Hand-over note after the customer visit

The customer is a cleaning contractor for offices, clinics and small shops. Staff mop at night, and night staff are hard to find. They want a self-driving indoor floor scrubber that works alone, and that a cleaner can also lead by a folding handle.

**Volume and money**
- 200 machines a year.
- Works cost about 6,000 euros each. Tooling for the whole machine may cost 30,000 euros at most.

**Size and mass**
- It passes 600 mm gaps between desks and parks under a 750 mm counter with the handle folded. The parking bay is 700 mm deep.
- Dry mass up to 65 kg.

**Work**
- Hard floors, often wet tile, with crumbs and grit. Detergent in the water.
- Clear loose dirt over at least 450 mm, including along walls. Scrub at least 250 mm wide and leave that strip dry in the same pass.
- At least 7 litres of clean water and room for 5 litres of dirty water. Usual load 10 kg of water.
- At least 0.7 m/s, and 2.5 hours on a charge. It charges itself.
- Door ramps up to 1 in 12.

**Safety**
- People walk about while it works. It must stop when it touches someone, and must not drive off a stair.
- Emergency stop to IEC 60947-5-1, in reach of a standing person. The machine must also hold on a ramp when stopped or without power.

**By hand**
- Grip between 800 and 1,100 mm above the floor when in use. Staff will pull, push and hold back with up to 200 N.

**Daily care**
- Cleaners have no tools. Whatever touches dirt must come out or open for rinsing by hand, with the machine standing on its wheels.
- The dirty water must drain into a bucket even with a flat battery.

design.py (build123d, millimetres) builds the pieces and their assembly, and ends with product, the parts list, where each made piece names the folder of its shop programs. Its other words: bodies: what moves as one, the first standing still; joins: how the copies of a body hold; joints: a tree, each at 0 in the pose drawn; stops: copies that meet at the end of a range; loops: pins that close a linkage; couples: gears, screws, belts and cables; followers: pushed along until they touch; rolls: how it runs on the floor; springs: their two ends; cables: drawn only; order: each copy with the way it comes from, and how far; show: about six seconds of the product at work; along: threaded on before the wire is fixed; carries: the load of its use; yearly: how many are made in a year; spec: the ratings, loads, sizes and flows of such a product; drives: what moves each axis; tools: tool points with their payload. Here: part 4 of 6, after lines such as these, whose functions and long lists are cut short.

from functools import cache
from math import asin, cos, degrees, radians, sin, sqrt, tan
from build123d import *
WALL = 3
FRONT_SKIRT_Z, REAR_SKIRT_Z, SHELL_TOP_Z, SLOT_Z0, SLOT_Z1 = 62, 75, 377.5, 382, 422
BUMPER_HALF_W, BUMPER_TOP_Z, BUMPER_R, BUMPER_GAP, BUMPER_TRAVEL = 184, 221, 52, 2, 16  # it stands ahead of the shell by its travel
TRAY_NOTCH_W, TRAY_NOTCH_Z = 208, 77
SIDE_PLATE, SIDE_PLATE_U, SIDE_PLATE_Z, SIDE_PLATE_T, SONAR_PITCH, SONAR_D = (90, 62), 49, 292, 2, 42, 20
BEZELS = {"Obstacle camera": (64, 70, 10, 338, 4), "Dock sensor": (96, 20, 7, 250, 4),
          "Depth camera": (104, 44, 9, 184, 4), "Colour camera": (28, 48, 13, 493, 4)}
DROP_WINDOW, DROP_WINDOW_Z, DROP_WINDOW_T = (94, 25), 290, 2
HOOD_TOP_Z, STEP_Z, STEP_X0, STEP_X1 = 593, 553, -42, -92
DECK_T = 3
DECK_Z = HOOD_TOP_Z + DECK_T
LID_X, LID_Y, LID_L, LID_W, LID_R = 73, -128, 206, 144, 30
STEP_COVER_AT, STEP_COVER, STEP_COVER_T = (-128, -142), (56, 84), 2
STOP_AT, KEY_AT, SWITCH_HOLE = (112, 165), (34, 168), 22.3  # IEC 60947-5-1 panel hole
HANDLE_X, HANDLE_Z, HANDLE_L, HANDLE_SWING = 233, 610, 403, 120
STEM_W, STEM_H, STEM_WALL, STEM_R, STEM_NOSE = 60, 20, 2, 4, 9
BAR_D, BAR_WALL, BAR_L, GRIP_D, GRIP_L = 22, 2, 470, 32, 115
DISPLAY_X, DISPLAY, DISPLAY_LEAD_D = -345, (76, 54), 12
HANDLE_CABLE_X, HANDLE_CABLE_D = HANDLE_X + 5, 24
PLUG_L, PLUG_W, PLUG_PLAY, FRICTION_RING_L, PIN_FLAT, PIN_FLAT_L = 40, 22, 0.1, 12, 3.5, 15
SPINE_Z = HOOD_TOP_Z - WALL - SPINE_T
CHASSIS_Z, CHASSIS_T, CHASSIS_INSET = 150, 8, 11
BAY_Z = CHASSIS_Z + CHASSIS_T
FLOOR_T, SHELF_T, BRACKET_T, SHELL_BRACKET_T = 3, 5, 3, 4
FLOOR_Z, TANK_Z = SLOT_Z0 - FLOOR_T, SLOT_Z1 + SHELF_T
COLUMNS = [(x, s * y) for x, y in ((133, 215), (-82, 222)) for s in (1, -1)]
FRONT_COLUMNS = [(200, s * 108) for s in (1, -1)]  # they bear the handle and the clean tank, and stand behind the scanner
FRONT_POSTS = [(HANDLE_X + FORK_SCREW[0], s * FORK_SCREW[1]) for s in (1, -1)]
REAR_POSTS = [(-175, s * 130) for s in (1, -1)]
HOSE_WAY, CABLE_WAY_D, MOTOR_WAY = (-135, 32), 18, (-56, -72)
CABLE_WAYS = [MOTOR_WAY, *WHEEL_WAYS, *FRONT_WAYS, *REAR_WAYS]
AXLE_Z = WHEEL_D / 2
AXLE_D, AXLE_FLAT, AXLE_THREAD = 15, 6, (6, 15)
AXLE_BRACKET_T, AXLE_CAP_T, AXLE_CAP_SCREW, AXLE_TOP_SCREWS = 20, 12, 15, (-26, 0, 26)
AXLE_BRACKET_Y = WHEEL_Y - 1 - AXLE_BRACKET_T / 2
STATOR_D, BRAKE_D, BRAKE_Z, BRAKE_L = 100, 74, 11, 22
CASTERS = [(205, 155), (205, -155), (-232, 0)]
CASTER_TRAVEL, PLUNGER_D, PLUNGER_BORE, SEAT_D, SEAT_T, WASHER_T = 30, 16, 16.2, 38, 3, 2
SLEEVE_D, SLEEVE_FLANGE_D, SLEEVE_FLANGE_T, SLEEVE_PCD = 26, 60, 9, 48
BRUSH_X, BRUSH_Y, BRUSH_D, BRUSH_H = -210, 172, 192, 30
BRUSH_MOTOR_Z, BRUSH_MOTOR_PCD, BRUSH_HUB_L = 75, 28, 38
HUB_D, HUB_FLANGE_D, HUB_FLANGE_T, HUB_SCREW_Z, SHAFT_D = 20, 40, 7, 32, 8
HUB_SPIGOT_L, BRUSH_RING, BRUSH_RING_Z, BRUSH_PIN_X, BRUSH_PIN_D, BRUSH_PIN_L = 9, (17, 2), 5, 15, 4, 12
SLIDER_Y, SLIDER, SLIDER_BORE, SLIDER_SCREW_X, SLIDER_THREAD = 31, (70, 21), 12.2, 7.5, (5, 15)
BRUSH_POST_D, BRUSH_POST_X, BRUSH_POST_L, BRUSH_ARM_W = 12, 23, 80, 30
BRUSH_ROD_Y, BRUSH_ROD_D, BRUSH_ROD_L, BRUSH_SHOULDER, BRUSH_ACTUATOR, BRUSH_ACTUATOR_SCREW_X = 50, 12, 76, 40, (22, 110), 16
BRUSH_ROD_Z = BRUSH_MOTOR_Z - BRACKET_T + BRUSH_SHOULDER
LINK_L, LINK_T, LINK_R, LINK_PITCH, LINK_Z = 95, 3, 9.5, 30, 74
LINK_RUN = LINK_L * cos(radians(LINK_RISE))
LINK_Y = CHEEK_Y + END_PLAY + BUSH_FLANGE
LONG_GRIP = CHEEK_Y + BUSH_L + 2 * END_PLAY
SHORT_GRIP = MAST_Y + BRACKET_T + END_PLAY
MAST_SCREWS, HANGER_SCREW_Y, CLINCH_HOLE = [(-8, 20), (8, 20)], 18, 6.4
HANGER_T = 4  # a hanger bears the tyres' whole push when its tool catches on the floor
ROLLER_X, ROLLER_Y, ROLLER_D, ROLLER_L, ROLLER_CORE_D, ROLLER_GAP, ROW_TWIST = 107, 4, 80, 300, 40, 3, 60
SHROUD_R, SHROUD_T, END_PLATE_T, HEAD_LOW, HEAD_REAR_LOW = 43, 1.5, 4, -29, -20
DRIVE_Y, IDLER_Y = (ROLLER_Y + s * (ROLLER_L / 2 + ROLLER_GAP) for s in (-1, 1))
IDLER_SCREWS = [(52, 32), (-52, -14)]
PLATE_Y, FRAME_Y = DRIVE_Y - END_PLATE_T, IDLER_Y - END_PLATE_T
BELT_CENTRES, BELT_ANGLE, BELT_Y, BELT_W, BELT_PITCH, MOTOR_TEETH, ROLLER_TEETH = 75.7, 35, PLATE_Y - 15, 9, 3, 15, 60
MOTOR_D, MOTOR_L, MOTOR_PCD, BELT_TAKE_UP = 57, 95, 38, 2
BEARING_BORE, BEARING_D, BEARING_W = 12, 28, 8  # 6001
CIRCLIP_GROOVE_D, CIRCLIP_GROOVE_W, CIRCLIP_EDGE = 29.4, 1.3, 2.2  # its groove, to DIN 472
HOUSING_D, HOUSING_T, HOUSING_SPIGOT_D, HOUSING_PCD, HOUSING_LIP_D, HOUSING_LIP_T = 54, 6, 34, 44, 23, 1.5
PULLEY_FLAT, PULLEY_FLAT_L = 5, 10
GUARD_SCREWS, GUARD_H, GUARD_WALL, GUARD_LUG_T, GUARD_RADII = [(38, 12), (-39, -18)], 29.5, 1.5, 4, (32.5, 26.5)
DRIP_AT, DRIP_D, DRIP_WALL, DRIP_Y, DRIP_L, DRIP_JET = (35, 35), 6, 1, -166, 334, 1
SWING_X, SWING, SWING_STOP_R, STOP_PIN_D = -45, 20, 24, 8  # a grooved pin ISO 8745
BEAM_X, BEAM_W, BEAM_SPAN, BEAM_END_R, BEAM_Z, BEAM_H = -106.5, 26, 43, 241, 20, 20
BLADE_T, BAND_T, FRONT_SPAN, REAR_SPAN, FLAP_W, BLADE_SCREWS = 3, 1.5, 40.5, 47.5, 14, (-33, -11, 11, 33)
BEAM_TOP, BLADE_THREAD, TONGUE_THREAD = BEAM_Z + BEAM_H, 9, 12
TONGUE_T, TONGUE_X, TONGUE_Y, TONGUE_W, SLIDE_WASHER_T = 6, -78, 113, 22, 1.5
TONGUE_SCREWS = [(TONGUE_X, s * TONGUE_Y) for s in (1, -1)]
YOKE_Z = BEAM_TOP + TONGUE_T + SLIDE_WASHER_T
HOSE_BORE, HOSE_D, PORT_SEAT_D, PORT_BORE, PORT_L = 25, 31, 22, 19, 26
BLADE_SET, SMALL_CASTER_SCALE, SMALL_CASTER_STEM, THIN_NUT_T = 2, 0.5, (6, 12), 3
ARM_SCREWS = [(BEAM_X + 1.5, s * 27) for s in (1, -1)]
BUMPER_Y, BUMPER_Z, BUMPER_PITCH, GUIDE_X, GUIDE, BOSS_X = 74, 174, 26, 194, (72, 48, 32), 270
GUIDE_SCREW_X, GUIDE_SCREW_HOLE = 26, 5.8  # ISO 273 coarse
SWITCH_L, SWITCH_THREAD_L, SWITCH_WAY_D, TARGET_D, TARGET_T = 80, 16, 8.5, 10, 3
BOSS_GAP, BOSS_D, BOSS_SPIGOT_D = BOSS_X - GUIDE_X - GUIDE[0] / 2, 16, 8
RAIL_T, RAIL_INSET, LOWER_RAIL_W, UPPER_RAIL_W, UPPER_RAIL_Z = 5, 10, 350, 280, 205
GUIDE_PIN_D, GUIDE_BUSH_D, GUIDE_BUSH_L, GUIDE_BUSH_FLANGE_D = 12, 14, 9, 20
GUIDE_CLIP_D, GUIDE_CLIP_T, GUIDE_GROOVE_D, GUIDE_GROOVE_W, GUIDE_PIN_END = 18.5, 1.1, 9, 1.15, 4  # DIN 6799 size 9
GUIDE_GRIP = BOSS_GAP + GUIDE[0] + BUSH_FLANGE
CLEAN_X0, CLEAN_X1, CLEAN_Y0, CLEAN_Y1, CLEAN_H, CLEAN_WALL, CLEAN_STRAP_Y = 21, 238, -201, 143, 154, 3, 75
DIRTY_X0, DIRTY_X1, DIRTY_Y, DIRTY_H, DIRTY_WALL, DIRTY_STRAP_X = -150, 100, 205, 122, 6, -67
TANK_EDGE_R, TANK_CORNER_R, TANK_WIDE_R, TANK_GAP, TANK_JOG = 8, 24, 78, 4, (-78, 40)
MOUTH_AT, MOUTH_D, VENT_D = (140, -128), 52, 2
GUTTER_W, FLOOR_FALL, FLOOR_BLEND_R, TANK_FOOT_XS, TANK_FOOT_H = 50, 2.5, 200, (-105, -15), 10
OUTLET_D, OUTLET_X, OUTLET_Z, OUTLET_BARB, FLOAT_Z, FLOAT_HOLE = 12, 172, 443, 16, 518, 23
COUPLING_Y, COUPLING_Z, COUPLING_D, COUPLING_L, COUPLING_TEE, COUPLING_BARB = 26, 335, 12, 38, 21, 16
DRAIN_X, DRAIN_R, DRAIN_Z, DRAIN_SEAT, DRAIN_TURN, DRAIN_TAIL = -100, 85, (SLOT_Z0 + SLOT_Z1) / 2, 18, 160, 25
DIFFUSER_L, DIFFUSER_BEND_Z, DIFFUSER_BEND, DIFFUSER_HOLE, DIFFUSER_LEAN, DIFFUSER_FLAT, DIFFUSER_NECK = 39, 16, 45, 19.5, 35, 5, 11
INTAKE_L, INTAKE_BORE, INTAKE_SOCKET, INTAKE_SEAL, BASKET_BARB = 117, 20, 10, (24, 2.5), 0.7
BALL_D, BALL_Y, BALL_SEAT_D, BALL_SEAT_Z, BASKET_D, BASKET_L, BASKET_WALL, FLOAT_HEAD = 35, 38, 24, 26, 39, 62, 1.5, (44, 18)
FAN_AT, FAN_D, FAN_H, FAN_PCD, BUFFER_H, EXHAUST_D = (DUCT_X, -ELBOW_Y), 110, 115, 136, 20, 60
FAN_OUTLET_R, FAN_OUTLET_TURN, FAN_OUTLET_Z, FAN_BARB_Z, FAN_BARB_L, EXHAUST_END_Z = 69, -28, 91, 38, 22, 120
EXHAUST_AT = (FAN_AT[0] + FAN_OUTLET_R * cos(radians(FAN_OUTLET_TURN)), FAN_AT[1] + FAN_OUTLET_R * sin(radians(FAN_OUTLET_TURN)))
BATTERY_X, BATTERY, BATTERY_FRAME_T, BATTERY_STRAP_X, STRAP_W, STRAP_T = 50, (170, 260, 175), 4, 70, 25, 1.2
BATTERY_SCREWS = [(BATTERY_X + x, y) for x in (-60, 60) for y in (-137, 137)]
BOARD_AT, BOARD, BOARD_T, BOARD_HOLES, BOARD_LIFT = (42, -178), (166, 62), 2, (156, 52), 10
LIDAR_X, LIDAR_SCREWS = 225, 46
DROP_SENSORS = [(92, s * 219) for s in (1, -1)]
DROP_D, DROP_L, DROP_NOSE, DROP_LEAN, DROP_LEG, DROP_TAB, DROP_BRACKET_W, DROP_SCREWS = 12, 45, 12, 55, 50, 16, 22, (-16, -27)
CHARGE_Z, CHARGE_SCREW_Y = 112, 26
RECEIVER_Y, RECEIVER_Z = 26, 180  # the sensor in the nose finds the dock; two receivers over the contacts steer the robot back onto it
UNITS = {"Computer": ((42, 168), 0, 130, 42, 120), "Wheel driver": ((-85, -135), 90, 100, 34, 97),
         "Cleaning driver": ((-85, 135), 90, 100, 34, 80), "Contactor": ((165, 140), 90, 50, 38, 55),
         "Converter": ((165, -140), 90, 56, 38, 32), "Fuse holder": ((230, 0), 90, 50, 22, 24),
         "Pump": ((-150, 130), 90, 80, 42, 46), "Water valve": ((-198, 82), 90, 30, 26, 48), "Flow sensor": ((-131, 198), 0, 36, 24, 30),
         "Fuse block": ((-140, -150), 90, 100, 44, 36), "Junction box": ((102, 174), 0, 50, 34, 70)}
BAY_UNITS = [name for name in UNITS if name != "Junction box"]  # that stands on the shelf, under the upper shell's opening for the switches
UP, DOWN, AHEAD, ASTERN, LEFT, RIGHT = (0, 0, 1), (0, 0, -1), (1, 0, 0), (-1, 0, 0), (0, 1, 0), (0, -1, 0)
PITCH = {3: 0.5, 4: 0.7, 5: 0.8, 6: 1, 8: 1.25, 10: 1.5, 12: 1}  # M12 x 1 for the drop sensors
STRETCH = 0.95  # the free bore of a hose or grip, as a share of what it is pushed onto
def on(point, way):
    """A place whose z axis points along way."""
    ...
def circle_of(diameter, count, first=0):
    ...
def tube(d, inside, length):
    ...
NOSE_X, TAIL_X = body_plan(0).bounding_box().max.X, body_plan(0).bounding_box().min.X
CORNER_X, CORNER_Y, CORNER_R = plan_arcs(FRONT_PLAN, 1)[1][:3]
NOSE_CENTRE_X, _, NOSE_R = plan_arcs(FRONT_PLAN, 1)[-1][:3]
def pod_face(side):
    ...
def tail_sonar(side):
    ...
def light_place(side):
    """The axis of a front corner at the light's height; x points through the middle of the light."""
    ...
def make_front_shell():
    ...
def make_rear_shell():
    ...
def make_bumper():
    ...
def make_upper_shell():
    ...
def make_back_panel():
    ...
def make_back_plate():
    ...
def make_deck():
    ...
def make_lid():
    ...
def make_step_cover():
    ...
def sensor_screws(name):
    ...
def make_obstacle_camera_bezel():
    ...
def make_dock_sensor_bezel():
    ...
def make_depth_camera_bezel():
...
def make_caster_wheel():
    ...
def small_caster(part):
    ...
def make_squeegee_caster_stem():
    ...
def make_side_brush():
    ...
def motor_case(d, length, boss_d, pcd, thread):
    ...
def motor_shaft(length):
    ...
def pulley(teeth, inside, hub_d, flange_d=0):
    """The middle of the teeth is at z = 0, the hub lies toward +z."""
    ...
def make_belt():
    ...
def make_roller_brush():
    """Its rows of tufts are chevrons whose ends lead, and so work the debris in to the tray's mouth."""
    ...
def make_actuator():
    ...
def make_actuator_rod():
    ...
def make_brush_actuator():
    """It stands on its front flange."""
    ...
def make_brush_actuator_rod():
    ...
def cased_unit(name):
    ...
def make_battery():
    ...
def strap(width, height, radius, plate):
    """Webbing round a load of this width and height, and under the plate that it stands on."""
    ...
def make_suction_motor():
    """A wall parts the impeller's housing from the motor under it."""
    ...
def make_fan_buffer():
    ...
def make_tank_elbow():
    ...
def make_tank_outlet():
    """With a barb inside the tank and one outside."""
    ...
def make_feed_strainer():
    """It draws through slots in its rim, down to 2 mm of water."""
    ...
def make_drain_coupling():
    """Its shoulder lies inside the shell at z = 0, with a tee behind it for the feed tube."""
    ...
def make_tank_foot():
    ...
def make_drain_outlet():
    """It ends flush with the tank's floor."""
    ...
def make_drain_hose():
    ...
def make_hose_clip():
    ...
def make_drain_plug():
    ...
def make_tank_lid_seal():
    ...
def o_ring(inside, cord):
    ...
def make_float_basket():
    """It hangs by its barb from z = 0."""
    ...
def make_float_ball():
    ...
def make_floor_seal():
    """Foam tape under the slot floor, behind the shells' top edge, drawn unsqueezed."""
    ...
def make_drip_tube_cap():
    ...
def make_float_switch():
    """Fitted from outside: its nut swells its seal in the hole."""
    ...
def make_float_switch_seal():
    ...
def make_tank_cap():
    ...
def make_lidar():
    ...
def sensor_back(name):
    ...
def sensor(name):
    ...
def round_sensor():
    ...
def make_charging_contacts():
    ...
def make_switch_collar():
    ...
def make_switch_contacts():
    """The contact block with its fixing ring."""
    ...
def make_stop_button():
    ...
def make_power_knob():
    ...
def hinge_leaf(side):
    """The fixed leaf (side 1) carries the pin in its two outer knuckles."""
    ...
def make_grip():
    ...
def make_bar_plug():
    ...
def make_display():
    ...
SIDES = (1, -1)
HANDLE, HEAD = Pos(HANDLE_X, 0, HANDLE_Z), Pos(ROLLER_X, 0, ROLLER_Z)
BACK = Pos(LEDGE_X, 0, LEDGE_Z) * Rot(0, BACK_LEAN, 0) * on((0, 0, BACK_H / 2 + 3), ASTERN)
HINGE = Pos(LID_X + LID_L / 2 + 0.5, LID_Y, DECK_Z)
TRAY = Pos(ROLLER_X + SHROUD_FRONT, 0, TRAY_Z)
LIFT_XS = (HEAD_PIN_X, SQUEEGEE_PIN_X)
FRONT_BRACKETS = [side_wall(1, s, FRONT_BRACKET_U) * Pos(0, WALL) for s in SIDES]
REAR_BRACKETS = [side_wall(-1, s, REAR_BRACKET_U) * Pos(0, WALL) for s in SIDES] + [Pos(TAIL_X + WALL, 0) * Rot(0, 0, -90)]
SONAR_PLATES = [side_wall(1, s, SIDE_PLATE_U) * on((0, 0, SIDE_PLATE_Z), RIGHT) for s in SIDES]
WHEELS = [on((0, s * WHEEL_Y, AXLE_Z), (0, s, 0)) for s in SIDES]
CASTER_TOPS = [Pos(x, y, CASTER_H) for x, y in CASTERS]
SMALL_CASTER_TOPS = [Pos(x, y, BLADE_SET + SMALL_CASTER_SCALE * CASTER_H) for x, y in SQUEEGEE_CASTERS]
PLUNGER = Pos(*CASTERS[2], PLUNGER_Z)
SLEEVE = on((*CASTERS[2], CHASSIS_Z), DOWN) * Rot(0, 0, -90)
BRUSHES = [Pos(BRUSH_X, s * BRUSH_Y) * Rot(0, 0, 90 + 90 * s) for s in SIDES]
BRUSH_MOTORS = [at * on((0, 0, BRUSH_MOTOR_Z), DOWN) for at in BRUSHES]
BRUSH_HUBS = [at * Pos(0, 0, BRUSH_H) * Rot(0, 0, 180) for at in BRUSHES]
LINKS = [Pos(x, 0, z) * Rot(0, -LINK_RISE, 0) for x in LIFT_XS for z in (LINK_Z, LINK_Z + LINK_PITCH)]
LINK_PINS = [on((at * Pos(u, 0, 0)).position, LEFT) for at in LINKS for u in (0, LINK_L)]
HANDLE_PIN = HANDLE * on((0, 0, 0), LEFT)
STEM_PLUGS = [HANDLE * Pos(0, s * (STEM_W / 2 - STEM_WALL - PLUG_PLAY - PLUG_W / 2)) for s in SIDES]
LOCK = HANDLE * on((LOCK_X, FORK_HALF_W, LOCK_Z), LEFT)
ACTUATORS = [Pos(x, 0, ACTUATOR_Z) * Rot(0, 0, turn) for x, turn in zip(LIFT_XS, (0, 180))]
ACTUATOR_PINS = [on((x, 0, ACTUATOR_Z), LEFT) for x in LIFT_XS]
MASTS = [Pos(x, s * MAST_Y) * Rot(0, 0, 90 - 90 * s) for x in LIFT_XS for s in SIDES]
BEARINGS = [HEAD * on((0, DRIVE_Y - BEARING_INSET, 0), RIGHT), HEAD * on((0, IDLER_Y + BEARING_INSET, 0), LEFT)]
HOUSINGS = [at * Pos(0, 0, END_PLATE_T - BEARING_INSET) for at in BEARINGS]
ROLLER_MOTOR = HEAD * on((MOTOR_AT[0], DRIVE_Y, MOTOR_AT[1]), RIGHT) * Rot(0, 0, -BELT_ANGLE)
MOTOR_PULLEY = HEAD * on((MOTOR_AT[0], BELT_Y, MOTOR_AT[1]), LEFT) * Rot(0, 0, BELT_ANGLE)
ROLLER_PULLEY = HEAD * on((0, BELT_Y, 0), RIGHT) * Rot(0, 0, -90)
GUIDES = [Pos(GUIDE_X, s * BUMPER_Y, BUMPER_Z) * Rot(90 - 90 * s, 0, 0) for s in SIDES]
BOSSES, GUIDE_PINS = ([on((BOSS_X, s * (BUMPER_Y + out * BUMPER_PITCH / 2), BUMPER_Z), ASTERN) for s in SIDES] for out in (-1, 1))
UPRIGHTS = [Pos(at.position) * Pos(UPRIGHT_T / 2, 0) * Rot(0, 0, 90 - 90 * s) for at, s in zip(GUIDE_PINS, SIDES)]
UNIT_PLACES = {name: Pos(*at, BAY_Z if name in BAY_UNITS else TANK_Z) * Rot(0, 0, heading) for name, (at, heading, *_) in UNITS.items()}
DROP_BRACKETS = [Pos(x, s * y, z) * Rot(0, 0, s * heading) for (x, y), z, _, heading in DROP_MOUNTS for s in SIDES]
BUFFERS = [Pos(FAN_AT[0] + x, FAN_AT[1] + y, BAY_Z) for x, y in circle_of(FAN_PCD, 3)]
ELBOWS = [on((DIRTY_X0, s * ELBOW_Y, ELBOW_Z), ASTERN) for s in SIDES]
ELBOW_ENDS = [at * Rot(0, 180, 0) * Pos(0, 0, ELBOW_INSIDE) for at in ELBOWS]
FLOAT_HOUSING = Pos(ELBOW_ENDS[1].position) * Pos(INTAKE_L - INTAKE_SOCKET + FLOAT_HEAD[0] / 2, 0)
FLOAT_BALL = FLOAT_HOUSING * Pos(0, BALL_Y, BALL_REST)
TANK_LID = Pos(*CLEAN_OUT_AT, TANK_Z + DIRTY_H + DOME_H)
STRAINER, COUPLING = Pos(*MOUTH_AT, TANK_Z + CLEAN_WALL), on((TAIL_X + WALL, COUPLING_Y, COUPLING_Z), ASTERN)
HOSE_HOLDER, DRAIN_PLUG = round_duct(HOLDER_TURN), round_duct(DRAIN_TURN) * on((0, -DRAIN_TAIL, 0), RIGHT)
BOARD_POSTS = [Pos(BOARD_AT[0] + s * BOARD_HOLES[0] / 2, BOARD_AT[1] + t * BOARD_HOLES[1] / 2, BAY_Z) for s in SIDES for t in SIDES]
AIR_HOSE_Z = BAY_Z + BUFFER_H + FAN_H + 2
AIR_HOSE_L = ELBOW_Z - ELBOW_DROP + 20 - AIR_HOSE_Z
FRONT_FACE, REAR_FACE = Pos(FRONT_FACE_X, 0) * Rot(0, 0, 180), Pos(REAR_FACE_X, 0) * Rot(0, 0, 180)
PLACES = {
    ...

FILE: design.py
    "Axle cap screw": [on((t * AXLE_CAP_SCREW, s * AXLE_BRACKET_Y, AXLE_Z - AXLE_FLAT - AXLE_CAP_T), DOWN) for s in SIDES for t in SIDES],
    "Caster screw": [Pos(x, y, BAY_Z + t) for (x, y), t in zip(CASTERS, (0, 0, WASHER_T))],
    "Caster washer": [Pos(*CASTERS[2], BAY_Z)],
    "Sleeve screw": [SLEEVE * Pos(x, y, SLEEVE_FLANGE_T) for x, y in circle_of(SLEEVE_PCD, 3, 90)],
    "Brush bracket screw": [at * on((s * SLIDER_SCREW_X, SLIDER_Y, BRUSH_MOTOR_Z - BRACKET_T), DOWN) for at in BRUSHES for s in SIDES],
    "Brush post": [at * Pos(s * BRUSH_POST_X, SLIDER_Y, CHASSIS_Z) for at in BRUSHES for s in SIDES],
    "Brush post screw": [at * Pos(s * BRUSH_POST_X, SLIDER_Y, BAY_Z) for at in BRUSHES for s in SIDES],
    "Brush actuator": [at * Pos(0, BRUSH_ROD_Y, BAY_Z) for at in BRUSHES],
    "Brush actuator rod": [at * Pos(0, BRUSH_ROD_Y, BRUSH_ROD_Z) for at in BRUSHES],
    "Brush actuator screw": [at * Pos(s * BRUSH_ACTUATOR_SCREW_X, BRUSH_ROD_Y, BAY_Z + BRACKET_T) for at in BRUSHES for s in SIDES],
    "Brush lift screw": [at * on((0, BRUSH_ROD_Y, BRUSH_ROD_Z), DOWN) for at in BRUSHES],
    "Brush motor screw": [at * Pos(x, y, BRACKET_T) for at in BRUSH_MOTORS for x, y in circle_of(BRUSH_MOTOR_PCD, 4, 45)],
    "Hub set screw": [at * on((0, 9, HUB_SCREW_Z), LEFT) for at in BRUSH_HUBS],
    "Brush pin": [at * on((s * BRUSH_PIN_X, 0, BRUSH_H + HUB_FLANGE_T), DOWN) for at in BRUSHES for s in SIDES],
    "Hanger screw": [Pos(x + LINK_RUN, s * HANGER_SCREW_Y, BAY_Z) for x in LIFT_XS for s in SIDES],
    "Mast screw": [at * Pos(x, y, BAY_Z + BRACKET_T) for at in MASTS for x, y in MAST_SCREWS],
    "Bearing circlip": [at * Pos(0, 0, -CIRCLIP_GROOVE_W) for at in BEARINGS],
    "Housing screw": [at * Pos(x, y, HOUSING_T) for at in HOUSINGS for x, y in circle_of(HOUSING_PCD, 2)],
    "Roller motor screw, thread lock": [ROLLER_MOTOR * Pos(x, y, END_PLATE_T) for x, y in circle_of(MOTOR_PCD, 4, 45)],
    "Pulley set screw": [MOTOR_PULLEY * on((0, 9, 9), LEFT), ROLLER_PULLEY * on((0, PULLEY_FLAT + 6, 9), LEFT)],
    "Guard screw": [HEAD * on((x, PLATE_Y - GUARD_LUG_T, z), RIGHT) for x, z in GUARD_SCREWS],
    "Blade screw": blade_screw_places(True, BLADE_T + BAND_T) + blade_screw_places(False, BLADE_T + BAND_T),
    "Flap screw": [at * Pos(0, 0, BLADE_T) for at in beam_ends()],
    "End flap": beam_ends(),
    "Tongue screw": [Pos(x, y, BEAM_TOP + TONGUE_T) for x, y in TONGUE_SCREWS],
    "Arm screw": [Pos(x, y, BEAM_TOP + TONGUE_T) for x, y in ARM_SCREWS],
    "Idler screw": [HEAD * on((x, IDLER_Y + END_PLATE_T, z), LEFT) for x, z in IDLER_SCREWS],

    "Guide screw": [Pos(GUIDE_X + t * GUIDE_SCREW_X, s * BUMPER_Y, BAY_Z + GUIDE[2]) for s in SIDES for t in SIDES],
    "Battery frame screw": [Pos(x, y, BAY_Z + BATTERY_FRAME_T) for x, y in BATTERY_SCREWS],
    **{screw_name: [UNIT_PLACES[name] * Pos(s * (UNITS[name][2] / 2 + 6), 0, 3) for name in names for s in SIDES]
       for screw_name, names in (("Unit screw, thread lock", BAY_UNITS), ("Junction screw", ["Junction box"]))},
    "Fan screw": [at * Pos(0, 0, BUFFER_H + 4) for at in BUFFERS],
    "Board screw": [at * Pos(0, 0, BOARD_LIFT + BOARD_T) for at in BOARD_POSTS],
    "Sonar": [at * Pos(s * SONAR_PITCH / 2, 0, SIDE_PLATE_T) for at in SONAR_PLATES for s in SIDES],
    "Sonar plate": SONAR_PLATES,
    "Tail sonar": [tail_sonar(s) for s in SIDES],
    "Pod window": [pod_face(s) for s in SIDES],
    "Rear range sensor": [pod_face(s) * Rot(180, 0, 0) for s in SIDES],
    "Dock receiver": [on((TAIL_X, s * RECEIVER_Y, RECEIVER_Z), ASTERN) for s in SIDES],
    "Actuator": ACTUATORS,
    "Drop sensor": [on((x, y, BAY_Z + 12), DOWN) for x, y in DROP_SENSORS] + [at * drop_seat() * Pos(0, 0, DROP_NOSE - DROP_L) for at in DROP_BRACKETS],
    "Drop sensor nut": [Pos(x, y, BAY_Z) for x, y in DROP_SENSORS] + [at * drop_seat() for at in DROP_BRACKETS],
    "Fan buffer": BUFFERS,
    "Board standoff": BOARD_POSTS,
    "Tank elbow": ELBOWS,
    "Drain outlet": [on((DRAIN_X, -DRAIN_R, TANK_Z), DOWN) * Rot(0, 0, -90)],
    "Float switch": [on((DIRTY_X0, 0, FLOAT_Z), ASTERN)],
    "Grommet": [on((x, y, BAY_Z), DOWN) for x, y in CABLE_WAYS],
    "Tank outlet": [on((OUTLET_X, CLEAN_Y1, OUTLET_Z), LEFT)],
    "Tank foot": [on((x, GUTTER_W / 2 - DRAIN_R + TANK_FOOT_H / tan(radians(FLOOR_FALL)), TANK_Z), DOWN) for x in TANK_FOOT_XS],
    "Drain coupling": [COUPLING],
    "Coupling nut": [COUPLING * Pos(0, 0, WALL)],
    "Tank cap": [Pos(*MOUTH_AT, TANK_Z + CLEAN_H)],
    "Clinch nut": [on((x + LINK_RUN, s * HANGER_SCREW_Y, CHASSIS_Z - HANGER_T), DOWN) for x in LIFT_XS for s in SIDES],
    "Bush": [at * on((u, s * LINK_Y, 0), (0, s, 0)) for at in LINKS for u in (0, LINK_L) for s in SIDES]
            + [HANDLE * on((0, s * STEM_W / 2, 0), (0, -s, 0)) for s in SIDES] + [on((SWING_X, 0, YOKE_Z + BRACKET_T), DOWN)],
    "Guide bush": [at * on((s * GUIDE[0] / 2, BUMPER_PITCH / 2, 0), (-s, 0, 0)) for at in GUIDES for s in SIDES],
    "Friction ring": [at * on((0, -FRICTION_RING_L / 2, 0), LEFT) for at in STEM_PLUGS],
    "E-clip": [at * Rot(0, 90 - 90 * s, 0) * Pos(0, 0, grip + 0.02) for pins, grip in (([*LINK_PINS, HANDLE_PIN], LONG_GRIP), (ACTUATOR_PINS, SHORT_GRIP))
               for at in pins for s in SIDES],
    "Grip": [HANDLE * on((-HANDLE_L, s * (BAR_L / 2 - GRIP_L), 0), (0, s, 0)) for s in SIDES],
    "Bar plug": [HANDLE * on((-HANDLE_L, s * BAR_L / 2, 0), (0, s, 0)) for s in SIDES],
    "Bumper pin": GUIDE_PINS,
    "Guide clip": [at * Pos(0, 0, GUIDE_GRIP + 0.02) for at in GUIDE_PINS],
    "Bumper boss": BOSSES,
    "Bumper target": [at * Pos(0, 0, BOSS_GAP - BUMPER_TRAVEL - TARGET_T - 0.3) for at in BOSSES],
    "Bumper switch": [at * Pos(0, 0, BOSS_GAP + 0.5) for at in BOSSES],
    "Bumper switch nut": [at * Pos(0, 0, BOSS_GAP + GUIDE[0]) for at in BOSSES],
}
# All screws are A2 stainless; those in tapped metal have a nylon locking patch, which their names leave out
SCREWS = {
    "ISO4762 M3x8": ("Sensor screw", "Lidar screw", "Brush motor screw", "Board screw"),
    "ISO7380 M4x8": ("Front shell screw", "Rear shell screw", "Back screw", "Guard screw", "Junction screw"),
    "ISO7380 M4x10": ("Contact screw", "Housing screw", "Roller motor screw, thread lock", "Unit screw, thread lock", "Flap screw", "Brush actuator screw"),
    "ISO7380 M4x12": ("Blade screw", "Battery frame screw", "Drop bracket screw"),
    "ISO10642 M4x10": ("Holder screw",),
    "ISO10642 M4x16": ("Hinge screw",),
    "ISO4026 M4x6": ("Hub set screw", "Pulley set screw"),
    "ISO4026 M5x8": ("Pin set screw",),
    "ISO4762 M5x10": ("Mast screw", "Bracket screw"),
    "ISO4762 M5x16": ("Sleeve screw", "Brush bracket screw", "Arm screw"),
    "ISO4762 M5x40": ("Guide screw",),
    "ISO10642 M5x16": ("Hanger screw",),
    "ISO7380 M6x12": ("Fan screw",),
    "ISO7380 M6x16": ("Deck screw", "Post screw"),
    "ISO7380 M6x20": ("Heel screw",),
    "ISO7380 M6x50": ("Fork screw",),
    "ISO4762 M6x20": ("Column screw", "Axle bracket screw", "Brush post screw"),
    "ISO4762 M6x25": ("Axle cap screw",),
    "ISO4762 M6x60": ("Shelf screw",),
    "ISO10642 M6x60": ("Front shelf screw",),
    "ISO4762 M10x25": ("Caster screw",),
    "TAPPING 3.5x13": ("Cover screw",),
}
SCREW_SIZE = {name: size for size, names in SCREWS.items() for name in names}


def placed(part, places):
    return [at * part for at in places]


def screws(name):
    return placed(screw(SCREW_SIZE[name]), PLACES[name])


if __name__ == "__main__":
    assembly = Compound(children=[
        Pos(0, 0, CHASSIS_Z) * make_chassis(),  # Chassis-1
        Location() * make_front_shell(),  # Front shell-1
        Location() * make_rear_shell(),  # Rear shell-1
        Pos(BUMPER_TRAVEL, 0) * make_bumper(),  # Bumper-1
        Location() * make_upper_shell(),  # Upper shell-1
        BACK * make_back_panel(),  # Back panel-1
        BACK * make_back_plate(),  # Back plate-1
        Location() * make_deck(),  # Deck-1
        Pos(LID_X, LID_Y, HOOD_TOP_Z) * make_lid(),  # Lid-1
        Pos(*STEP_COVER_AT, STEP_Z + DECK_T) * make_step_cover(),  # Step cover-1
        HINGE * hinge_leaf(1),  # Fixed hinge leaf-1
        HINGE * hinge_leaf(-1),  # Moving hinge leaf-1
        Location() * make_obstacle_camera_bezel(),  # Obstacle camera bezel-1
        Location() * make_dock_sensor_bezel(),  # Dock sensor bezel-1
        Location() * make_depth_camera_bezel(),  # Depth camera bezel-1
        Location() * make_colour_camera_bezel(),  # Colour camera bezel-1
        Location() * sensor("Obstacle camera"),  # Obstacle camera-1
        Location() * sensor("Dock sensor"),  # Dock sensor-1
        Location() * sensor("Depth camera"),  # Depth camera-1
        Location() * sensor("Colour camera"),  # Colour camera-1
        *placed(make_light_bar(), [light_place(s) for s in SIDES]),  # Light bar
        *placed(curved_strip(CORNER_R - 4, 4, -6, 6, 20), [light_place(s) for s in SIDES]),  # LED strip
        *placed(make_sonar_plate(), PLACES["Sonar plate"]),  # Sonar plate
        *placed(round_sensor(), PLACES["Sonar"]),  # Sonar
        *placed(round_sensor(), PLACES["Tail sonar"]),  # Tail sonar
        Pos(NOSE_CENTRE_X, 0, DROP_WINDOW_Z) * make_drop_window(),  # Drop window-1
        *placed(make_pod_window(), PLACES["Pod window"]),  # Pod window
        *placed(disc(SONAR_D - 0.2, 11), PLACES["Rear range sensor"]),  # Rear range sensor
        on((TAIL_X, 0, CHARGE_Z), ASTERN) * make_charging_contacts(),  # Charging contacts-1
        on((TAIL_X + WALL, 0, CHARGE_Z), ASTERN) * grommet(CABLE_WAY_D, WALL),  # Tail grommet-1
        *placed(round_sensor(), PLACES["Dock receiver"]),  # Dock receiver
        Pos(*STOP_AT, DECK_Z) * make_switch_collar(),  # Emergency stop collar-1
        Pos(*STOP_AT, DECK_Z) * make_switch_contacts(),  # Emergency stop contacts-1
        Pos(*STOP_AT, DECK_Z) * make_stop_button(),  # Emergency stop button-1
        Pos(*KEY_AT, DECK_Z) * make_switch_collar(),  # Power switch collar-1
        Pos(*KEY_AT, DECK_Z) * make_switch_contacts(),  # Power switch contacts-1
        Pos(*KEY_AT, DECK_Z) * make_power_knob(),  # Power switch knob-1
        *placed(make_hinge_nut(), PLACES["Hinge nut"]),  # Hinge nut
        Pos(0, 0, SPINE_Z) * make_deck_spine(),  # Deck spine-1
        Pos(HANDLE_CABLE_X, 0, SPINE_Z) * grommet(HANDLE_CABLE_D - 1, DECK_Z - SPINE_Z),  # Handle grommet-1
        *placed(make_fork_spacer(), PLACES["Fork spacer"]),  # Fork spacer
        HANDLE * make_handle_fork(),  # Handle fork-1
        HANDLE_PIN * make_handle_pin(),  # Handle pin-1
        HANDLE * make_handle_stem(),  # Handle stem-1
        *placed(make_stem_plug(), STEM_PLUGS),  # Stem plug
        *placed(make_friction_ring(), PLACES["Friction ring"]),  # Friction ring
        LOCK * make_lock_body(),  # Lock body-1
        LOCK * make_lock_plunger(),  # Lock plunger-1
        HANDLE * on((-HANDLE_L, -BAR_L / 2, 0), LEFT) * make_handlebar(),  # Handlebar-1
        HANDLE * make_upper_handle_cover(),  # Upper handle cover-1
        HANDLE * make_lower_handle_cover(),  # Lower handle cover-1
        HANDLE * Pos(DISPLAY_X, 0, STEM_H / 2) * make_display(),  # Display-1
        *placed(make_grip(), PLACES["Grip"]),  # Grip
        *placed(make_bar_plug(), PLACES["Bar plug"]),  # Bar plug
        Pos(0, 0, HANDLE_Z - STEM_H / 2) * disc(20, DECK_Z - HANDLE_Z + STEM_H / 2),  # Handle rest-1
        *placed(make_column(), [Pos(x, y, BAY_Z) for x, y in COLUMNS + FRONT_COLUMNS]),  # Column
        Pos(0, 0, FLOOR_Z) * make_slot_floor(),  # Slot floor-1
        Pos(0, 0, FLOOR_Z) * make_floor_seal(),  # Floor seal-1
        *placed(make_slot_post(), [Pos(x, y, SLOT_Z0) for x, y in COLUMNS + FRONT_COLUMNS]),  # Slot post
        Location() * make_slot_duct(),  # Slot duct-1
        Pos(LIDAR_X, 0, SLOT_Z0) * make_lidar(),  # Lidar-1
        Pos(0, 0, SLOT_Z1) * make_tank_shelf(),  # Tank shelf-1
        *placed(make_front_deck_post(), [Pos(x, y, TANK_Z) for x, y in FRONT_POSTS]),  # Front deck post
        *placed(make_rear_deck_post(), [Pos(x, y, TANK_Z) for x, y in REAR_POSTS]),  # Rear deck post
        *placed(make_front_shell_bracket(), FRONT_BRACKETS),  # Front shell bracket
        *placed(make_rear_shell_bracket(), REAR_BRACKETS),  # Rear shell bracket
        *placed(make_bumper_guide(), GUIDES),  # Bumper guide
        *placed(make_bumper_boss(), BOSSES),  # Bumper boss
        *placed(make_bumper_upright(), UPRIGHTS),  # Bumper upright
        Pos(0, 0, TRAY_NOTCH_Z) * make_lower_bumper_rail(),  # Lower bumper rail-1
        Pos(0, 0, UPPER_RAIL_Z) * make_upper_bumper_rail(),  # Upper bumper rail-1
        *placed(make_bush(GUIDE_PIN_D, GUIDE_BUSH_D, GUIDE_BUSH_L, GUIDE_BUSH_FLANGE_D), PLACES["Guide bush"]),  # Guide bush
        *placed(make_e_clip(GUIDE_CLIP_D, GUIDE_GROOVE_D, GUIDE_CLIP_T), PLACES["Guide clip"]),  # Guide clip
        *placed(make_bumper_pin(), PLACES["Bumper pin"]),  # Bumper pin
        *placed(make_bumper_spring(), GUIDE_PINS),  # Bumper spring
        *placed(make_bumper_target(), PLACES["Bumper target"]),  # Bumper target
        *placed(disc(8, SWITCH_L), PLACES["Bumper switch"]),  # Bumper switch
        *placed(lock_nut(8, 13), PLACES["Bumper switch nut"]),  # Bumper switch nut
        *placed(make_axle_bracket(), [Pos(0, s * AXLE_BRACKET_Y, AXLE_Z) for s in SIDES]),  # Axle bracket
        *placed(make_axle_cap(), [Pos(0, s * AXLE_BRACKET_Y, AXLE_Z - AXLE_FLAT - AXLE_CAP_T) for s in SIDES]),  # Axle cap
        *placed(make_hub_motor_stator(), WHEELS),  # Hub motor stator
        *placed(tube(BRAKE_D, AXLE_D, BRAKE_L), [at * Pos(0, 0, BRAKE_Z) for at in WHEELS]),  # Wheel brake
        *placed(make_hub_motor_rotor(), WHEELS),  # Hub motor rotor
        *placed(make_tyre(), WHEELS),  # Tyre
        *placed(make_caster_post(), CASTER_TOPS[:2]),  # Caster post
        SLEEVE * make_caster_sleeve(),  # Caster sleeve-1
        PLUNGER * make_caster_plunger(),  # Caster plunger-1
        PLUNGER * make_caster_spring(),  # Caster spring-1
        CASTER_TOPS[2] * make_spring_seat(),  # Spring seat-1
        *placed(tube(20, 10.5, WASHER_T), PLACES["Caster washer"]),  # Caster washer
        *placed(make_caster_stem(), CASTER_TOPS),  # Caster stem
        *placed(make_caster_fork(), CASTER_TOPS),  # Caster fork
        *placed(make_caster_wheel(), CASTER_TOPS),  # Caster wheel
        *placed(make_brush_bracket(), [at * Pos(0, 0, BRUSH_MOTOR_Z - BRACKET_T) for at in BRUSHES]),  # Brush bracket
        *placed(make_brush_slider(), [at * Pos(0, SLIDER_Y, BRUSH_MOTOR_Z) for at in BRUSHES]),  # Brush slider
        *placed(make_brush_post(), PLACES["Brush post"]),  # Brush post
        *placed(make_brush_actuator(), PLACES["Brush actuator"]),  # Brush actuator
        *placed(make_brush_actuator_rod(), PLACES["Brush actuator rod"]),  # Brush actuator rod
        *placed(shoulder_screw(BRUSH_SHOULDER, 11), PLACES["Brush lift screw"]),  # Brush lift screw
        *placed(motor_case(36, 96, 22, BRUSH_MOTOR_PCD, 3), BRUSH_MOTORS),  # Brush motor
        *placed(motor_shaft(20), BRUSH_MOTORS),  # Brush motor shaft
        *placed(make_brush_hub(), BRUSH_HUBS),  # Brush hub
        *placed(grooved_pin(BRUSH_PIN_D, HUB_FLANGE_T, BRUSH_PIN_L), PLACES["Brush pin"]),  # Brush pin
        *placed(o_ring(*BRUSH_RING), [at * Pos(0, 0, -BRUSH_RING_Z) for at in BRUSH_HUBS]),  # Brush ring
        *placed(make_side_brush(), BRUSHES),  # Side brush
        *placed(make_link_hanger(), [Pos(x + LINK_RUN, 0) for x in LIFT_XS]),  # Link hanger
        *placed(make_clinch_nut(), PLACES["Clinch nut"]),  # Clinch nut
        *placed(make_lift_link(), LINKS),  # Lift link
        *placed(make_bush(), PLACES["Bush"]),  # Bush
        *placed(make_link_pin(), LINK_PINS),  # Link pin
        *placed(make_actuator_pin(), ACTUATOR_PINS),  # Actuator pin
        *placed(make_e_clip(), PLACES["E-clip"]),  # E-clip
        *placed(make_actuator_mast(), MASTS),  # Actuator mast
        *placed(make_actuator(), ACTUATORS),  # Actuator
        *placed(make_actuator_rod(), ACTUATORS),  # Actuator rod
        HEAD * make_roller_shroud(),  # Roller shroud-1
        HEAD * Pos(0, DRIVE_Y) * make_drive_plate(),  # Drive plate-1
        HEAD * Pos(0, IDLER_Y) * make_end_frame(),  # End frame-1
        HEAD * Pos(0, IDLER_Y + END_PLATE_T) * make_idler_plate(),  # Idler plate-1
        *placed(make_thumb_screw(), PLACES["Idler screw"]),  # Idler screw
        HEAD * make_head_yoke(),  # Head yoke-1
        TRAY * make_tray_holder(),  # Tray holder-1
        TRAY * make_debris_tray(),  # Debris tray-1
        HEAD * on((DRIP_AT[0], DRIP_Y, DRIP_AT[1]), LEFT) * make_drip_tube(),  # Drip tube-1
        HEAD * on((DRIP_AT[0], DRIP_Y + DRIP_L, DRIP_AT[1]), LEFT) * make_drip_tube_cap(),  # Drip tube cap-1
        *placed(make_bearing_housing(), HOUSINGS),  # Bearing housing
        *placed(bearing_ring(BEARING_D, 17.2), BEARINGS),  # Bearing outer ring
        *placed(bearing_ring(BEARING_BORE, 17.1), BEARINGS),  # Bearing inner ring
        *placed(make_bearing_circlip(), PLACES["Bearing circlip"]),  # Bearing circlip
        BEARINGS[0] * make_drive_stub(),  # Drive stub-1
        BEARINGS[1] * make_idler_stub(),  # Idler stub-1
        HEAD * on((0, ROLLER_Y, 0), LEFT) * make_roller_brush(),  # Roller brush-1
        ROLLER_MOTOR * motor_case(MOTOR_D, MOTOR_L, 25, MOTOR_PCD, 4),  # Roller motor-1
        ROLLER_MOTOR * motor_shaft(26),  # Roller motor shaft-1
        MOTOR_PULLEY * pulley(MOTOR_TEETH, 8, 18, 20),  # Motor pulley-1
        ROLLER_PULLEY * pulley(ROLLER_TEETH, BEARING_BORE, 24),  # Roller pulley-1
        HEAD * on((0, BELT_Y, 0), RIGHT) * Rot(0, 0, 180 - BELT_ANGLE) * make_belt(),  # Belt-1
        HEAD * on((0, PLATE_Y, 0), RIGHT) * make_belt_guard(),  # Belt guard-1
        Location() * make_squeegee_yoke(),  # Squeegee yoke-1
        Pos(SWING_X, 0, BEAM_TOP + TONGUE_T) * make_slide_washer(),  # Slide washer-1
        Pos(SWING_X, 0, BEAM_TOP + TONGUE_T) * shoulder_screw(6, 9),  # Swing pivot-1
        Pos(SWING_X - SWING_STOP_R, 0, BEAM_TOP) * grooved_pin(STOP_PIN_D, TONGUE_T, 12),  # Swing stop pin-1
        Pos(0, 0, BEAM_TOP) * make_squeegee_tongue(),  # Squeegee tongue-1
        Location() * make_squeegee_beam(),  # Squeegee beam-1
        Pos(0, 0, BEAM_TOP) * make_squeegee_arm(),  # Squeegee arm-1
        *placed(make_squeegee_caster_stem(), SMALL_CASTER_TOPS),  # Squeegee caster stem
        *placed(small_caster(make_caster_fork()), SMALL_CASTER_TOPS),  # Squeegee caster fork
        *placed(small_caster(make_caster_wheel()), SMALL_CASTER_TOPS),  # Squeegee caster wheel
        *placed(lock_nut(6, 10, THIN_NUT_T), SMALL_CASTER_TOPS),  # Squeegee caster nut
        *placed(make_thumb_screw(), PLACES["Tongue screw"]),  # Tongue screw
        *placed(make_end_flap(), PLACES["End flap"]),  # End flap
        Pos(BEAM_X, 0, BEAM_TOP) * make_suction_port(),  # Suction port-1
        FRONT_FACE * make_front_blade(),  # Front blade-1
        FRONT_FACE * make_front_blade_band(),  # Front blade band-1
        REAR_FACE * make_rear_blade(),  # Rear blade-1
        REAR_FACE * make_rear_blade_band(),  # Rear blade band-1
        Pos(0, 0, TANK_Z) * make_clean_water_tank(),  # Clean water tank-1
        Pos(0, 0, TANK_Z) * make_dirty_water_tank(),  # Dirty water tank-1
        Pos((CLEAN_X0 + CLEAN_X1) / 2, CLEAN_STRAP_Y, TANK_Z) * Rot(0, 0, -90) * strap(CLEAN_X1 - CLEAN_X0, CLEAN_H, TANK_EDGE_R, SHELF_T),  # Clean tank strap-1
        Pos(DIRTY_STRAP_X, 0, TANK_Z) * strap(2 * DIRTY_Y, DIRTY_H, TANK_EDGE_R, SHELF_T),  # Dirty tank strap-1
        *placed(make_tank_foot(), PLACES["Tank foot"]),  # Tank foot
        *placed(make_tank_cap(), PLACES["Tank cap"]),  # Tank cap
        *placed(make_tank_elbow(), PLACES["Tank elbow"]),  # Tank elbow
        *placed(make_drain_outlet(), PLACES["Drain outlet"]),  # Drain outlet
        *placed(make_tank_outlet(), PLACES["Tank outlet"]),  # Tank outlet
        STRAINER * make_feed_strainer(),  # Feed strainer-1
        *placed(make_drain_coupling(), PLACES["Drain coupling"]),  # Drain coupling
        *placed(lock_nut(COUPLING_D, 17), PLACES["Coupling nut"]),  # Coupling nut
        ELBOW_ENDS[0] * Rot(0, 0, -DIFFUSER_LEAN) * make_inlet_diffuser(),  # Inlet diffuser-1
        ELBOW_ENDS[1] * make_air_intake(),  # Air intake-1

        FLOAT_HOUSING * make_float_housing(),  # Float housing-1
        FLOAT_HOUSING * on((4.25 - FLOAT_HEAD[0] / 2, 0, 0), AHEAD) * o_ring(*INTAKE_SEAL),  # Intake seal-1
        FLOAT_HOUSING * Pos(0, BALL_Y, BALL_SEAT_Z) * make_float_basket(),  # Float basket-1
        FLOAT_BALL * make_float_ball(),  # Float ball-1
        TANK_LID * make_tank_lid(),  # Tank lid-1
        TANK_LID * Pos(0, 0, -2.5) * make_tank_lid_seal(),  # Tank lid seal-1
        Location() * make_drain_hose(),  # Drain hose-1
        on((DRAIN_X - DRAIN_SEAT - 8, -DRAIN_R, DRAIN_Z), ASTERN) * make_hose_clip(),  # Hose clip-1
        DRAIN_PLUG * make_drain_plug(),  # Drain plug-1
        HOSE_HOLDER * make_hose_holder(),  # Hose holder-1
        *placed(make_float_switch(), PLACES["Float switch"]),  # Float switch
        *placed(make_float_switch_seal(), PLACES["Float switch"]),  # Float switch seal
        Pos(*FAN_AT, AIR_HOSE_Z) * tube(HOSE_D, HOSE_BORE * STRETCH, AIR_HOSE_L),  # Air hose-1
        Pos(*FAN_AT, BAY_Z + BUFFER_H) * make_suction_motor(),  # Suction motor-1
        *placed(make_fan_buffer(), PLACES["Fan buffer"]),  # Fan buffer
        Pos(*FAN_AT, BAY_Z) * tube(EXHAUST_D + 18, EXHAUST_D, BUFFER_H),  # Exhaust sleeve-1
        Pos(*EXHAUST_AT, EXHAUST_END_Z) * tube(HOSE_D, HOSE_BORE * STRETCH, BAY_Z + BUFFER_H + FAN_BARB_Z + FAN_BARB_L - EXHAUST_END_Z),  # Exhaust hose-1
        Pos(BATTERY_X, 0, BAY_Z) * make_battery_frame(),  # Battery frame-1
        Pos(BATTERY_X, 0, BAY_Z) * make_battery(),  # Battery-1
        Pos(BATTERY_STRAP_X, 0, BAY_Z) * strap(BATTERY[1], BATTERY[2], 5, CHASSIS_T),  # Battery strap-1
        Pos(*BOARD_AT, BAY_Z + BOARD_LIFT) * make_control_board(),  # Control board-1
        *placed(standoff(3, 5.5, BOARD_LIFT, 6), PLACES["Board standoff"]),  # Board standoff
        *placed(make_drop_bracket(), DROP_BRACKETS),  # Drop bracket
        *placed(disc(DROP_D, DROP_L), PLACES["Drop sensor"]),  # Drop sensor
        *placed(lock_nut(DROP_D, 17), PLACES["Drop sensor nut"]),  # Drop sensor nut
        UNIT_PLACES["Computer"] * cased_unit("Computer"),  # Computer-1
        UNIT_PLACES["Wheel driver"] * cased_unit("Wheel driver"),  # Wheel driver-1
        UNIT_PLACES["Cleaning driver"] * cased_unit("Cleaning driver"),  # Cleaning driver-1
        UNIT_PLACES["Contactor"] * cased_unit("Contactor"),  # Contactor-1
        UNIT_PLACES["Converter"] * cased_unit("Converter"),  # Converter-1
        UNIT_PLACES["Fuse holder"] * cased_unit("Fuse holder"),  # Fuse holder-1
        UNIT_PLACES["Fuse block"] * cased_unit("Fuse block"),  # Fuse block-1
        *placed(grommet(CABLE_WAY_D, CHASSIS_T + 2), PLACES["Grommet"]),  # Grommet
        UNIT_PLACES["Pump"] * cased_unit("Pump"),  # Pump-1
        UNIT_PLACES["Water valve"] * cased_unit("Water valve"),  # Water valve-1
        UNIT_PLACES["Flow sensor"] * cased_unit("Flow sensor"),  # Flow sensor-1
        UNIT_PLACES["Junction box"] * cased_unit("Junction box"),  # Junction box-1
        *screws("Sensor screw"),  # Sensor screw
        *screws("Lidar screw"),  # Lidar screw
        *screws("Brush motor screw"),  # Brush motor screw
        *screws("Board screw"),  # Board screw
        *screws("Front shell screw"),  # Front shell screw
        *screws("Rear shell screw"),  # Rear shell screw
        *screws("Back screw"),  # Back screw
        *screws("Guard screw"),  # Guard screw
        *screws("Contact screw"),  # Contact screw
        *screws("Housing screw"),  # Housing screw
        *screws("Roller motor screw, thread lock"),  # Roller motor screw, thread lock
        *screws("Unit screw, thread lock"),  # Unit screw, thread lock
        *screws("Blade screw"),  # Blade screw
        *screws("Battery frame screw"),  # Battery frame screw
        *screws("Guide screw"),  # Guide screw
        *screws("Hinge screw"),  # Hinge screw
        *screws("Hub set screw"),  # Hub set screw
        *screws("Pulley set screw"),  # Pulley set screw
        *screws("Bracket screw"),  # Bracket screw
        *screws("Brush bracket screw"),  # Brush bracket screw
        *screws("Brush post screw"),  # Brush post screw
        *screws("Brush actuator screw"),  # Brush actuator screw
        *screws("Mast screw"),  # Mast screw
        *screws("Flap screw"),  # Flap screw
        *screws("Arm screw"),  # Arm screw
        *screws("Junction screw"),  # Junction screw
        *screws("Holder screw"),  # Holder screw
        *screws("Drop bracket screw"),  # Drop bracket screw
        *screws("Pin set screw"),  # Pin set screw
        *screws("Front shelf screw"),  # Front shelf screw
        *screws("Hanger screw"),  # Hanger screw
        *screws("Fan screw"),  # Fan screw
        *screws("Deck screw"),  # Deck screw
        *screws("Post screw"),  # Post screw
        *screws("Fork screw"),  # Fork screw
        *screws("Heel screw"),  # Heel screw
        *screws("Sleeve screw"),  # Sleeve screw
        *screws("Column screw"),  # Column screw
        *screws("Axle bracket screw"),  # Axle bracket screw
        *screws("Axle cap screw"),  # Axle cap screw
        *screws("Shelf screw"),  # Shelf screw
        *screws("Caster screw"),  # Caster screw
        *screws("Cover screw"),  # Cover screw
    ])


# ---------------------------------------------------------------- The product
WHITE, GREY, BLACK = "#eceef2 plastic", "#85878c paint", "black paint"
SHEET_ALU, BAR_ALU, STEEL, STAINLESS, ACETAL = "aluminium 5052-H32", "aluminium 6061-T6", "mild steel S235", "stainless steel 304", "acetal (POM)"
MADE = {
    ("ABS", WHITE): ("Front shell", "Rear shell", "Bumper", "Upper shell", "Back panel", "Sonar plate", "Step cover"),
    ("acrylic", "#8fdcff plastic"): ("Light bar",),
    ("acrylic", "#101014 plastic"): ("Pod window", "Drop window"),
    ("HDPE", "#dfe3e0 plastic"): ("Clean water tank", "Dirty water tank", "Air intake", "Inlet diffuser"),
    ("PA12", "white paint"): ("Upper handle cover", "Lower handle cover"),
    ("PA12", "black plastic"): (*[f"{name} bezel" for name in BEZELS], "Bumper boss", "Debris tray", "Belt guard", "Slot duct", "Tank lid", "Float housing",
                                "Hose holder"),
    (ACETAL, "black plastic"): ("Brush slider", "Slide washer"),
    ("rubber NR", "black rubber"): ("Front blade", "Rear blade", "End flap"),
    (SHEET_ALU, GREY): ("Deck", "Lid"),
    (SHEET_ALU, "#2a2b33 paint"): ("Slot floor", "Tank shelf"),
    (SHEET_ALU, BLACK): ("Chassis", "Back plate"),
    (SHEET_ALU, "aluminium"): ("Fork spacer", "Bumper upright", "Lower bumper rail", "Upper bumper rail"),
    (BAR_ALU, "#16161a anodised"): ("Slot post", "Axle bracket", "Axle cap", "Caster post", "Caster sleeve", "Brush hub", "Squeegee beam", "Bearing housing",
                                    "Suction port"),
    (BAR_ALU, "aluminium"): ("Column", "Front deck post", "Rear deck post", "Stem plug", "Bumper guide"),
    (BAR_ALU, GREY): ("Handle fork",),
    ("aluminium 6063-T6", "white paint"): ("Handle stem",),
    ("aluminium 6063-T6", BLACK): ("Handlebar",),
    (STEEL, "zinc steel"): ("Front shell bracket", "Rear shell bracket", "Actuator mast", "Battery frame", "Link hanger", "Deck spine", "Drop bracket"),
    (STEEL, BLACK): ("Brush bracket",),
    ("alloy steel 42CrMo4", "zinc steel"): ("Handle pin",),
    (STAINLESS, "stainless steel"): ("Lift link", "Link pin", "Actuator pin", "Head yoke", "Drip tube", "Drive stub", "Idler stub", "Squeegee yoke",
                                     "Squeegee tongue", "Front blade band", "Rear blade band", "Roller shroud", "Drive plate", "Idler plate", "Tray holder",
                                     "End frame", "Caster plunger", "Spring seat", "Caster spring", "Bumper spring", "Bumper pin", "Brush post", "Squeegee arm"),
    ("FR4", "green"): ("Control board",),
}


def thread(d, start, end, male=False, pitch=None):
    return {"male": male, "d": d, "pitch": pitch or PITCH[d], "from": list(start), "to": list(end)}


def bought(name, material, finish, grams, *threads, **more):
    return {"bought": name, "material": material, "finish": finish, "grams": grams, **({"threads": list(threads)} if threads else {}), **more}


def face_threads(d, pcd, depth=-8):
    return [thread(d, (x, y, 0), (x, y, depth)) for x, y in circle_of(pcd, 4, 45)]


HUB_MOTOR = ("brushless hub motor 5.5 inch, 24 V, 150 W, 6 N m, 12 N m peak, with bearings, lip seal, 1024 line encoder "
             "and spring-applied brake of 5 N m (0.3 A to lift, with release screw)")
CASTER = "swivel castor, stem M10, 50 x 20 polyurethane, 40 kg"
SMALL_CASTER = "swivel castor, stem M6 x 12, 25 x 10 polyurethane, 15 kg, stainless"
BRUSH_MOTOR = "planetary gear motor 36 mm, 24 V, 15 W, 30:1, 120 rpm, 0.6 N m, with suppression capacitors"
ROLLER_DRIVE = "brushless motor 57 mm, 24 V, 160 W, 3000 rpm, 0.5 N m, IP65, with Hall encoder"
ACTUATOR = "electric linear actuator 24 V, 300 N, 10 mm/s, stroke 45, self-locking, with limit switches and potentiometer"
SMALL_ACTUATOR = "in-line electric linear actuator 22 mm, 24 V, 60 N, 15 mm/s, stroke 30, self-locking, with limit switches and front flange"
STOP = "mushroom emergency stop for a 22.3 hole, head 30, twist release, 2 NC 24 V 3 A"
SELECTOR = "rotary selector switch for a 22.3 hole, 2 latched positions, 1 NO 24 V 10 A"
LID_HINGE = "torque hinge 40 x 40, 0.8 N m, for M4"
FLOAT_SWITCH = "side-mounted float switch with reed contact and compression seal, for a 23 mm hole"
FLOAT_CAGE = "float cage for wet vacuum cleaners, 39 x 62, with stainless mesh and a hollow 35 mm ball"
INDEX_PLUNGER = "indexing bolt, fine thread 12 x 1.5, sprung hardened pin 8, stroke 9, small knob with rest position, stainless"
THUMB_SCREW = "knurled thumb screw M5 x 16, with collar, head 20 x 11.5"
SENSORS = {"Obstacle camera": ("time-of-flight camera module, USB, 5 V 2 W", 90), "Dock sensor": ("infrared docking receiver, 5 V", 20),
           "Depth camera": ("structured light depth camera module, USB, 5 V 2.5 W", 95), "Colour camera": ("colour camera module, USB, 5 V 1 W", 20)}
CASED = {"Computer": ("fanless navigation computer 12 V 25 W, with inertial sensor, speaker, USB, serial port, CAN and Wi-Fi", "aluminium", "dark grey paint", 900),
         "Wheel driver": ("dual servo driver 24 V, 2 x 15 A, CAN, with quick-stop input", "aluminium", BLACK, 420),
         "Cleaning driver": ("motor controller 24 V, one 15 A brushless and four 5 A reversing outputs, CAN", "aluminium", BLACK, 350),
         "Contactor": ("DC contactor 24 V 60 A, boxed with coil suppressor and bus bars", "PBT-GF30 V0", "black plastic", 220),
         "Converter": ("DC-DC converter 24 V to 12 V 8 A", "aluminium", "aluminium", 130),
         "Fuse holder": ("MIDI fuse holder with 50 A fuse", "PBT-GF30 V0", "black plastic", 45),
         "Fuse block": ("eight-way blade fuse block with two feeds and minus bar, fuses 5 to 30 A", "PBT-GF30 V0", "black plastic", 160),
         "Pump": ("diaphragm metering pump 24 V 6 W, 50 to 200 ml/min", "PP", "black plastic", 280),
         "Water valve": ("solenoid water valve 24 V 4 W, normally closed", "PP", "white plastic", 90),
         "Flow sensor": ("turbine flow sensor 5 V, 30 to 500 ml/min, pulse output", "PP", "white plastic", 25),
         "Junction box": ("sealed junction box with four keyed sockets, 30 V 10 A", "PBT-GF30 V0", "black plastic", 90)}
BOUGHT = {
    **{name: {"bought": size, "finish": "stainless steel"} for name, size in SCREW_SIZE.items()},
    **{name: bought(*entry) for name, entry in CASED.items()},
    **{name: bought(text, "PC", "#08080c plastic", grams, *[thread(3, (sensor_back(name), y, z), (sensor_back(name) + 8, y, z)) for y, z in sensor_screws(name)])
       for name, (text, grams) in SENSORS.items()},
    "Hub motor stator": bought(HUB_MOTOR, "steel", "steel", 1000),
    "Wheel brake": bought(HUB_MOTOR, "steel", "steel", 520),
    "Hub motor rotor": bought(HUB_MOTOR, "aluminium", BLACK, 1050),
    "Tyre": bought(HUB_MOTOR, "rubber", "black rubber", 260),
    "Caster stem": bought(CASTER, "zinc steel", "zinc steel", 70, thread(10, (0, 0, 0), (0, 0, 15), True)),
    "Caster fork": bought(CASTER, "zinc steel", "zinc steel", 85),
    "Caster wheel": bought(CASTER, "TPU", "dark grey plastic", 40),
    "Squeegee caster stem": bought(SMALL_CASTER, "stainless steel", "stainless steel", 9, thread(6, (0, 0, 0), (0, 0, SMALL_CASTER_STEM[1]), True)),
    "Squeegee caster fork": bought(SMALL_CASTER, "stainless steel", "stainless steel", 12),
    "Squeegee caster wheel": bought(SMALL_CASTER, "TPU", "dark grey plastic", 5),
    "Squeegee caster nut": {"bought": "ISO4035 M6", "finish": "stainless steel"},
    "Brush motor": bought(BRUSH_MOTOR, "steel", "steel", 390, *face_threads(3, BRUSH_MOTOR_PCD)),
    "Brush motor shaft": bought(BRUSH_MOTOR, "stainless steel", "steel", 14),
    "Side brush": bought("side brush 192 mm, nylon bristles on a PP hub, with a grooved 20.3 mm bore and two 4.5 mm holes", "nylon bristle", "#0c0c10 plastic", 130),
    "Brush pin": bought("grooved pin ISO 8745, 4 x 12, stainless", "stainless steel", "stainless steel", 1.2),
    "Brush ring": bought("O-ring 17 x 2, 60 Shore A", "rubber EPDM", "black rubber", 0.2),
    "Roller brush": bought("roller brush 80 x 300, nylon bristles in chevrons on a PP core", "nylon bristle", "#0c0c10 plastic", 400),
    "Roller motor": bought(ROLLER_DRIVE, "aluminium", BLACK, 1050, *face_threads(4, MOTOR_PCD)),
    "Roller motor shaft": bought(ROLLER_DRIVE, "stainless steel", "steel", 17),
    "Motor pulley": bought("timing pulley HTD 3M, 15 teeth, 9 mm belt, bore 8", "aluminium", "aluminium", 7, thread(4, (0, 4, 9), (0, 9, 9))),
    "Roller pulley": bought("timing pulley HTD 3M, 60 teeth, 9 mm belt, bore 12", "aluminium", "aluminium", 68, thread(4, (0, 6, 9), (0, 12, 9))),
    "Belt": bought("timing belt HTD 3M, 3 mm pitch, 9 wide, endless, 270 long", "rubber", "black rubber", 7),
    # The bearings are the sealed stainless kind, S6001-2RS, with C3 clearance
    "Bearing outer ring": {"bought": "BEARING 6001", "finish": "stainless steel"},
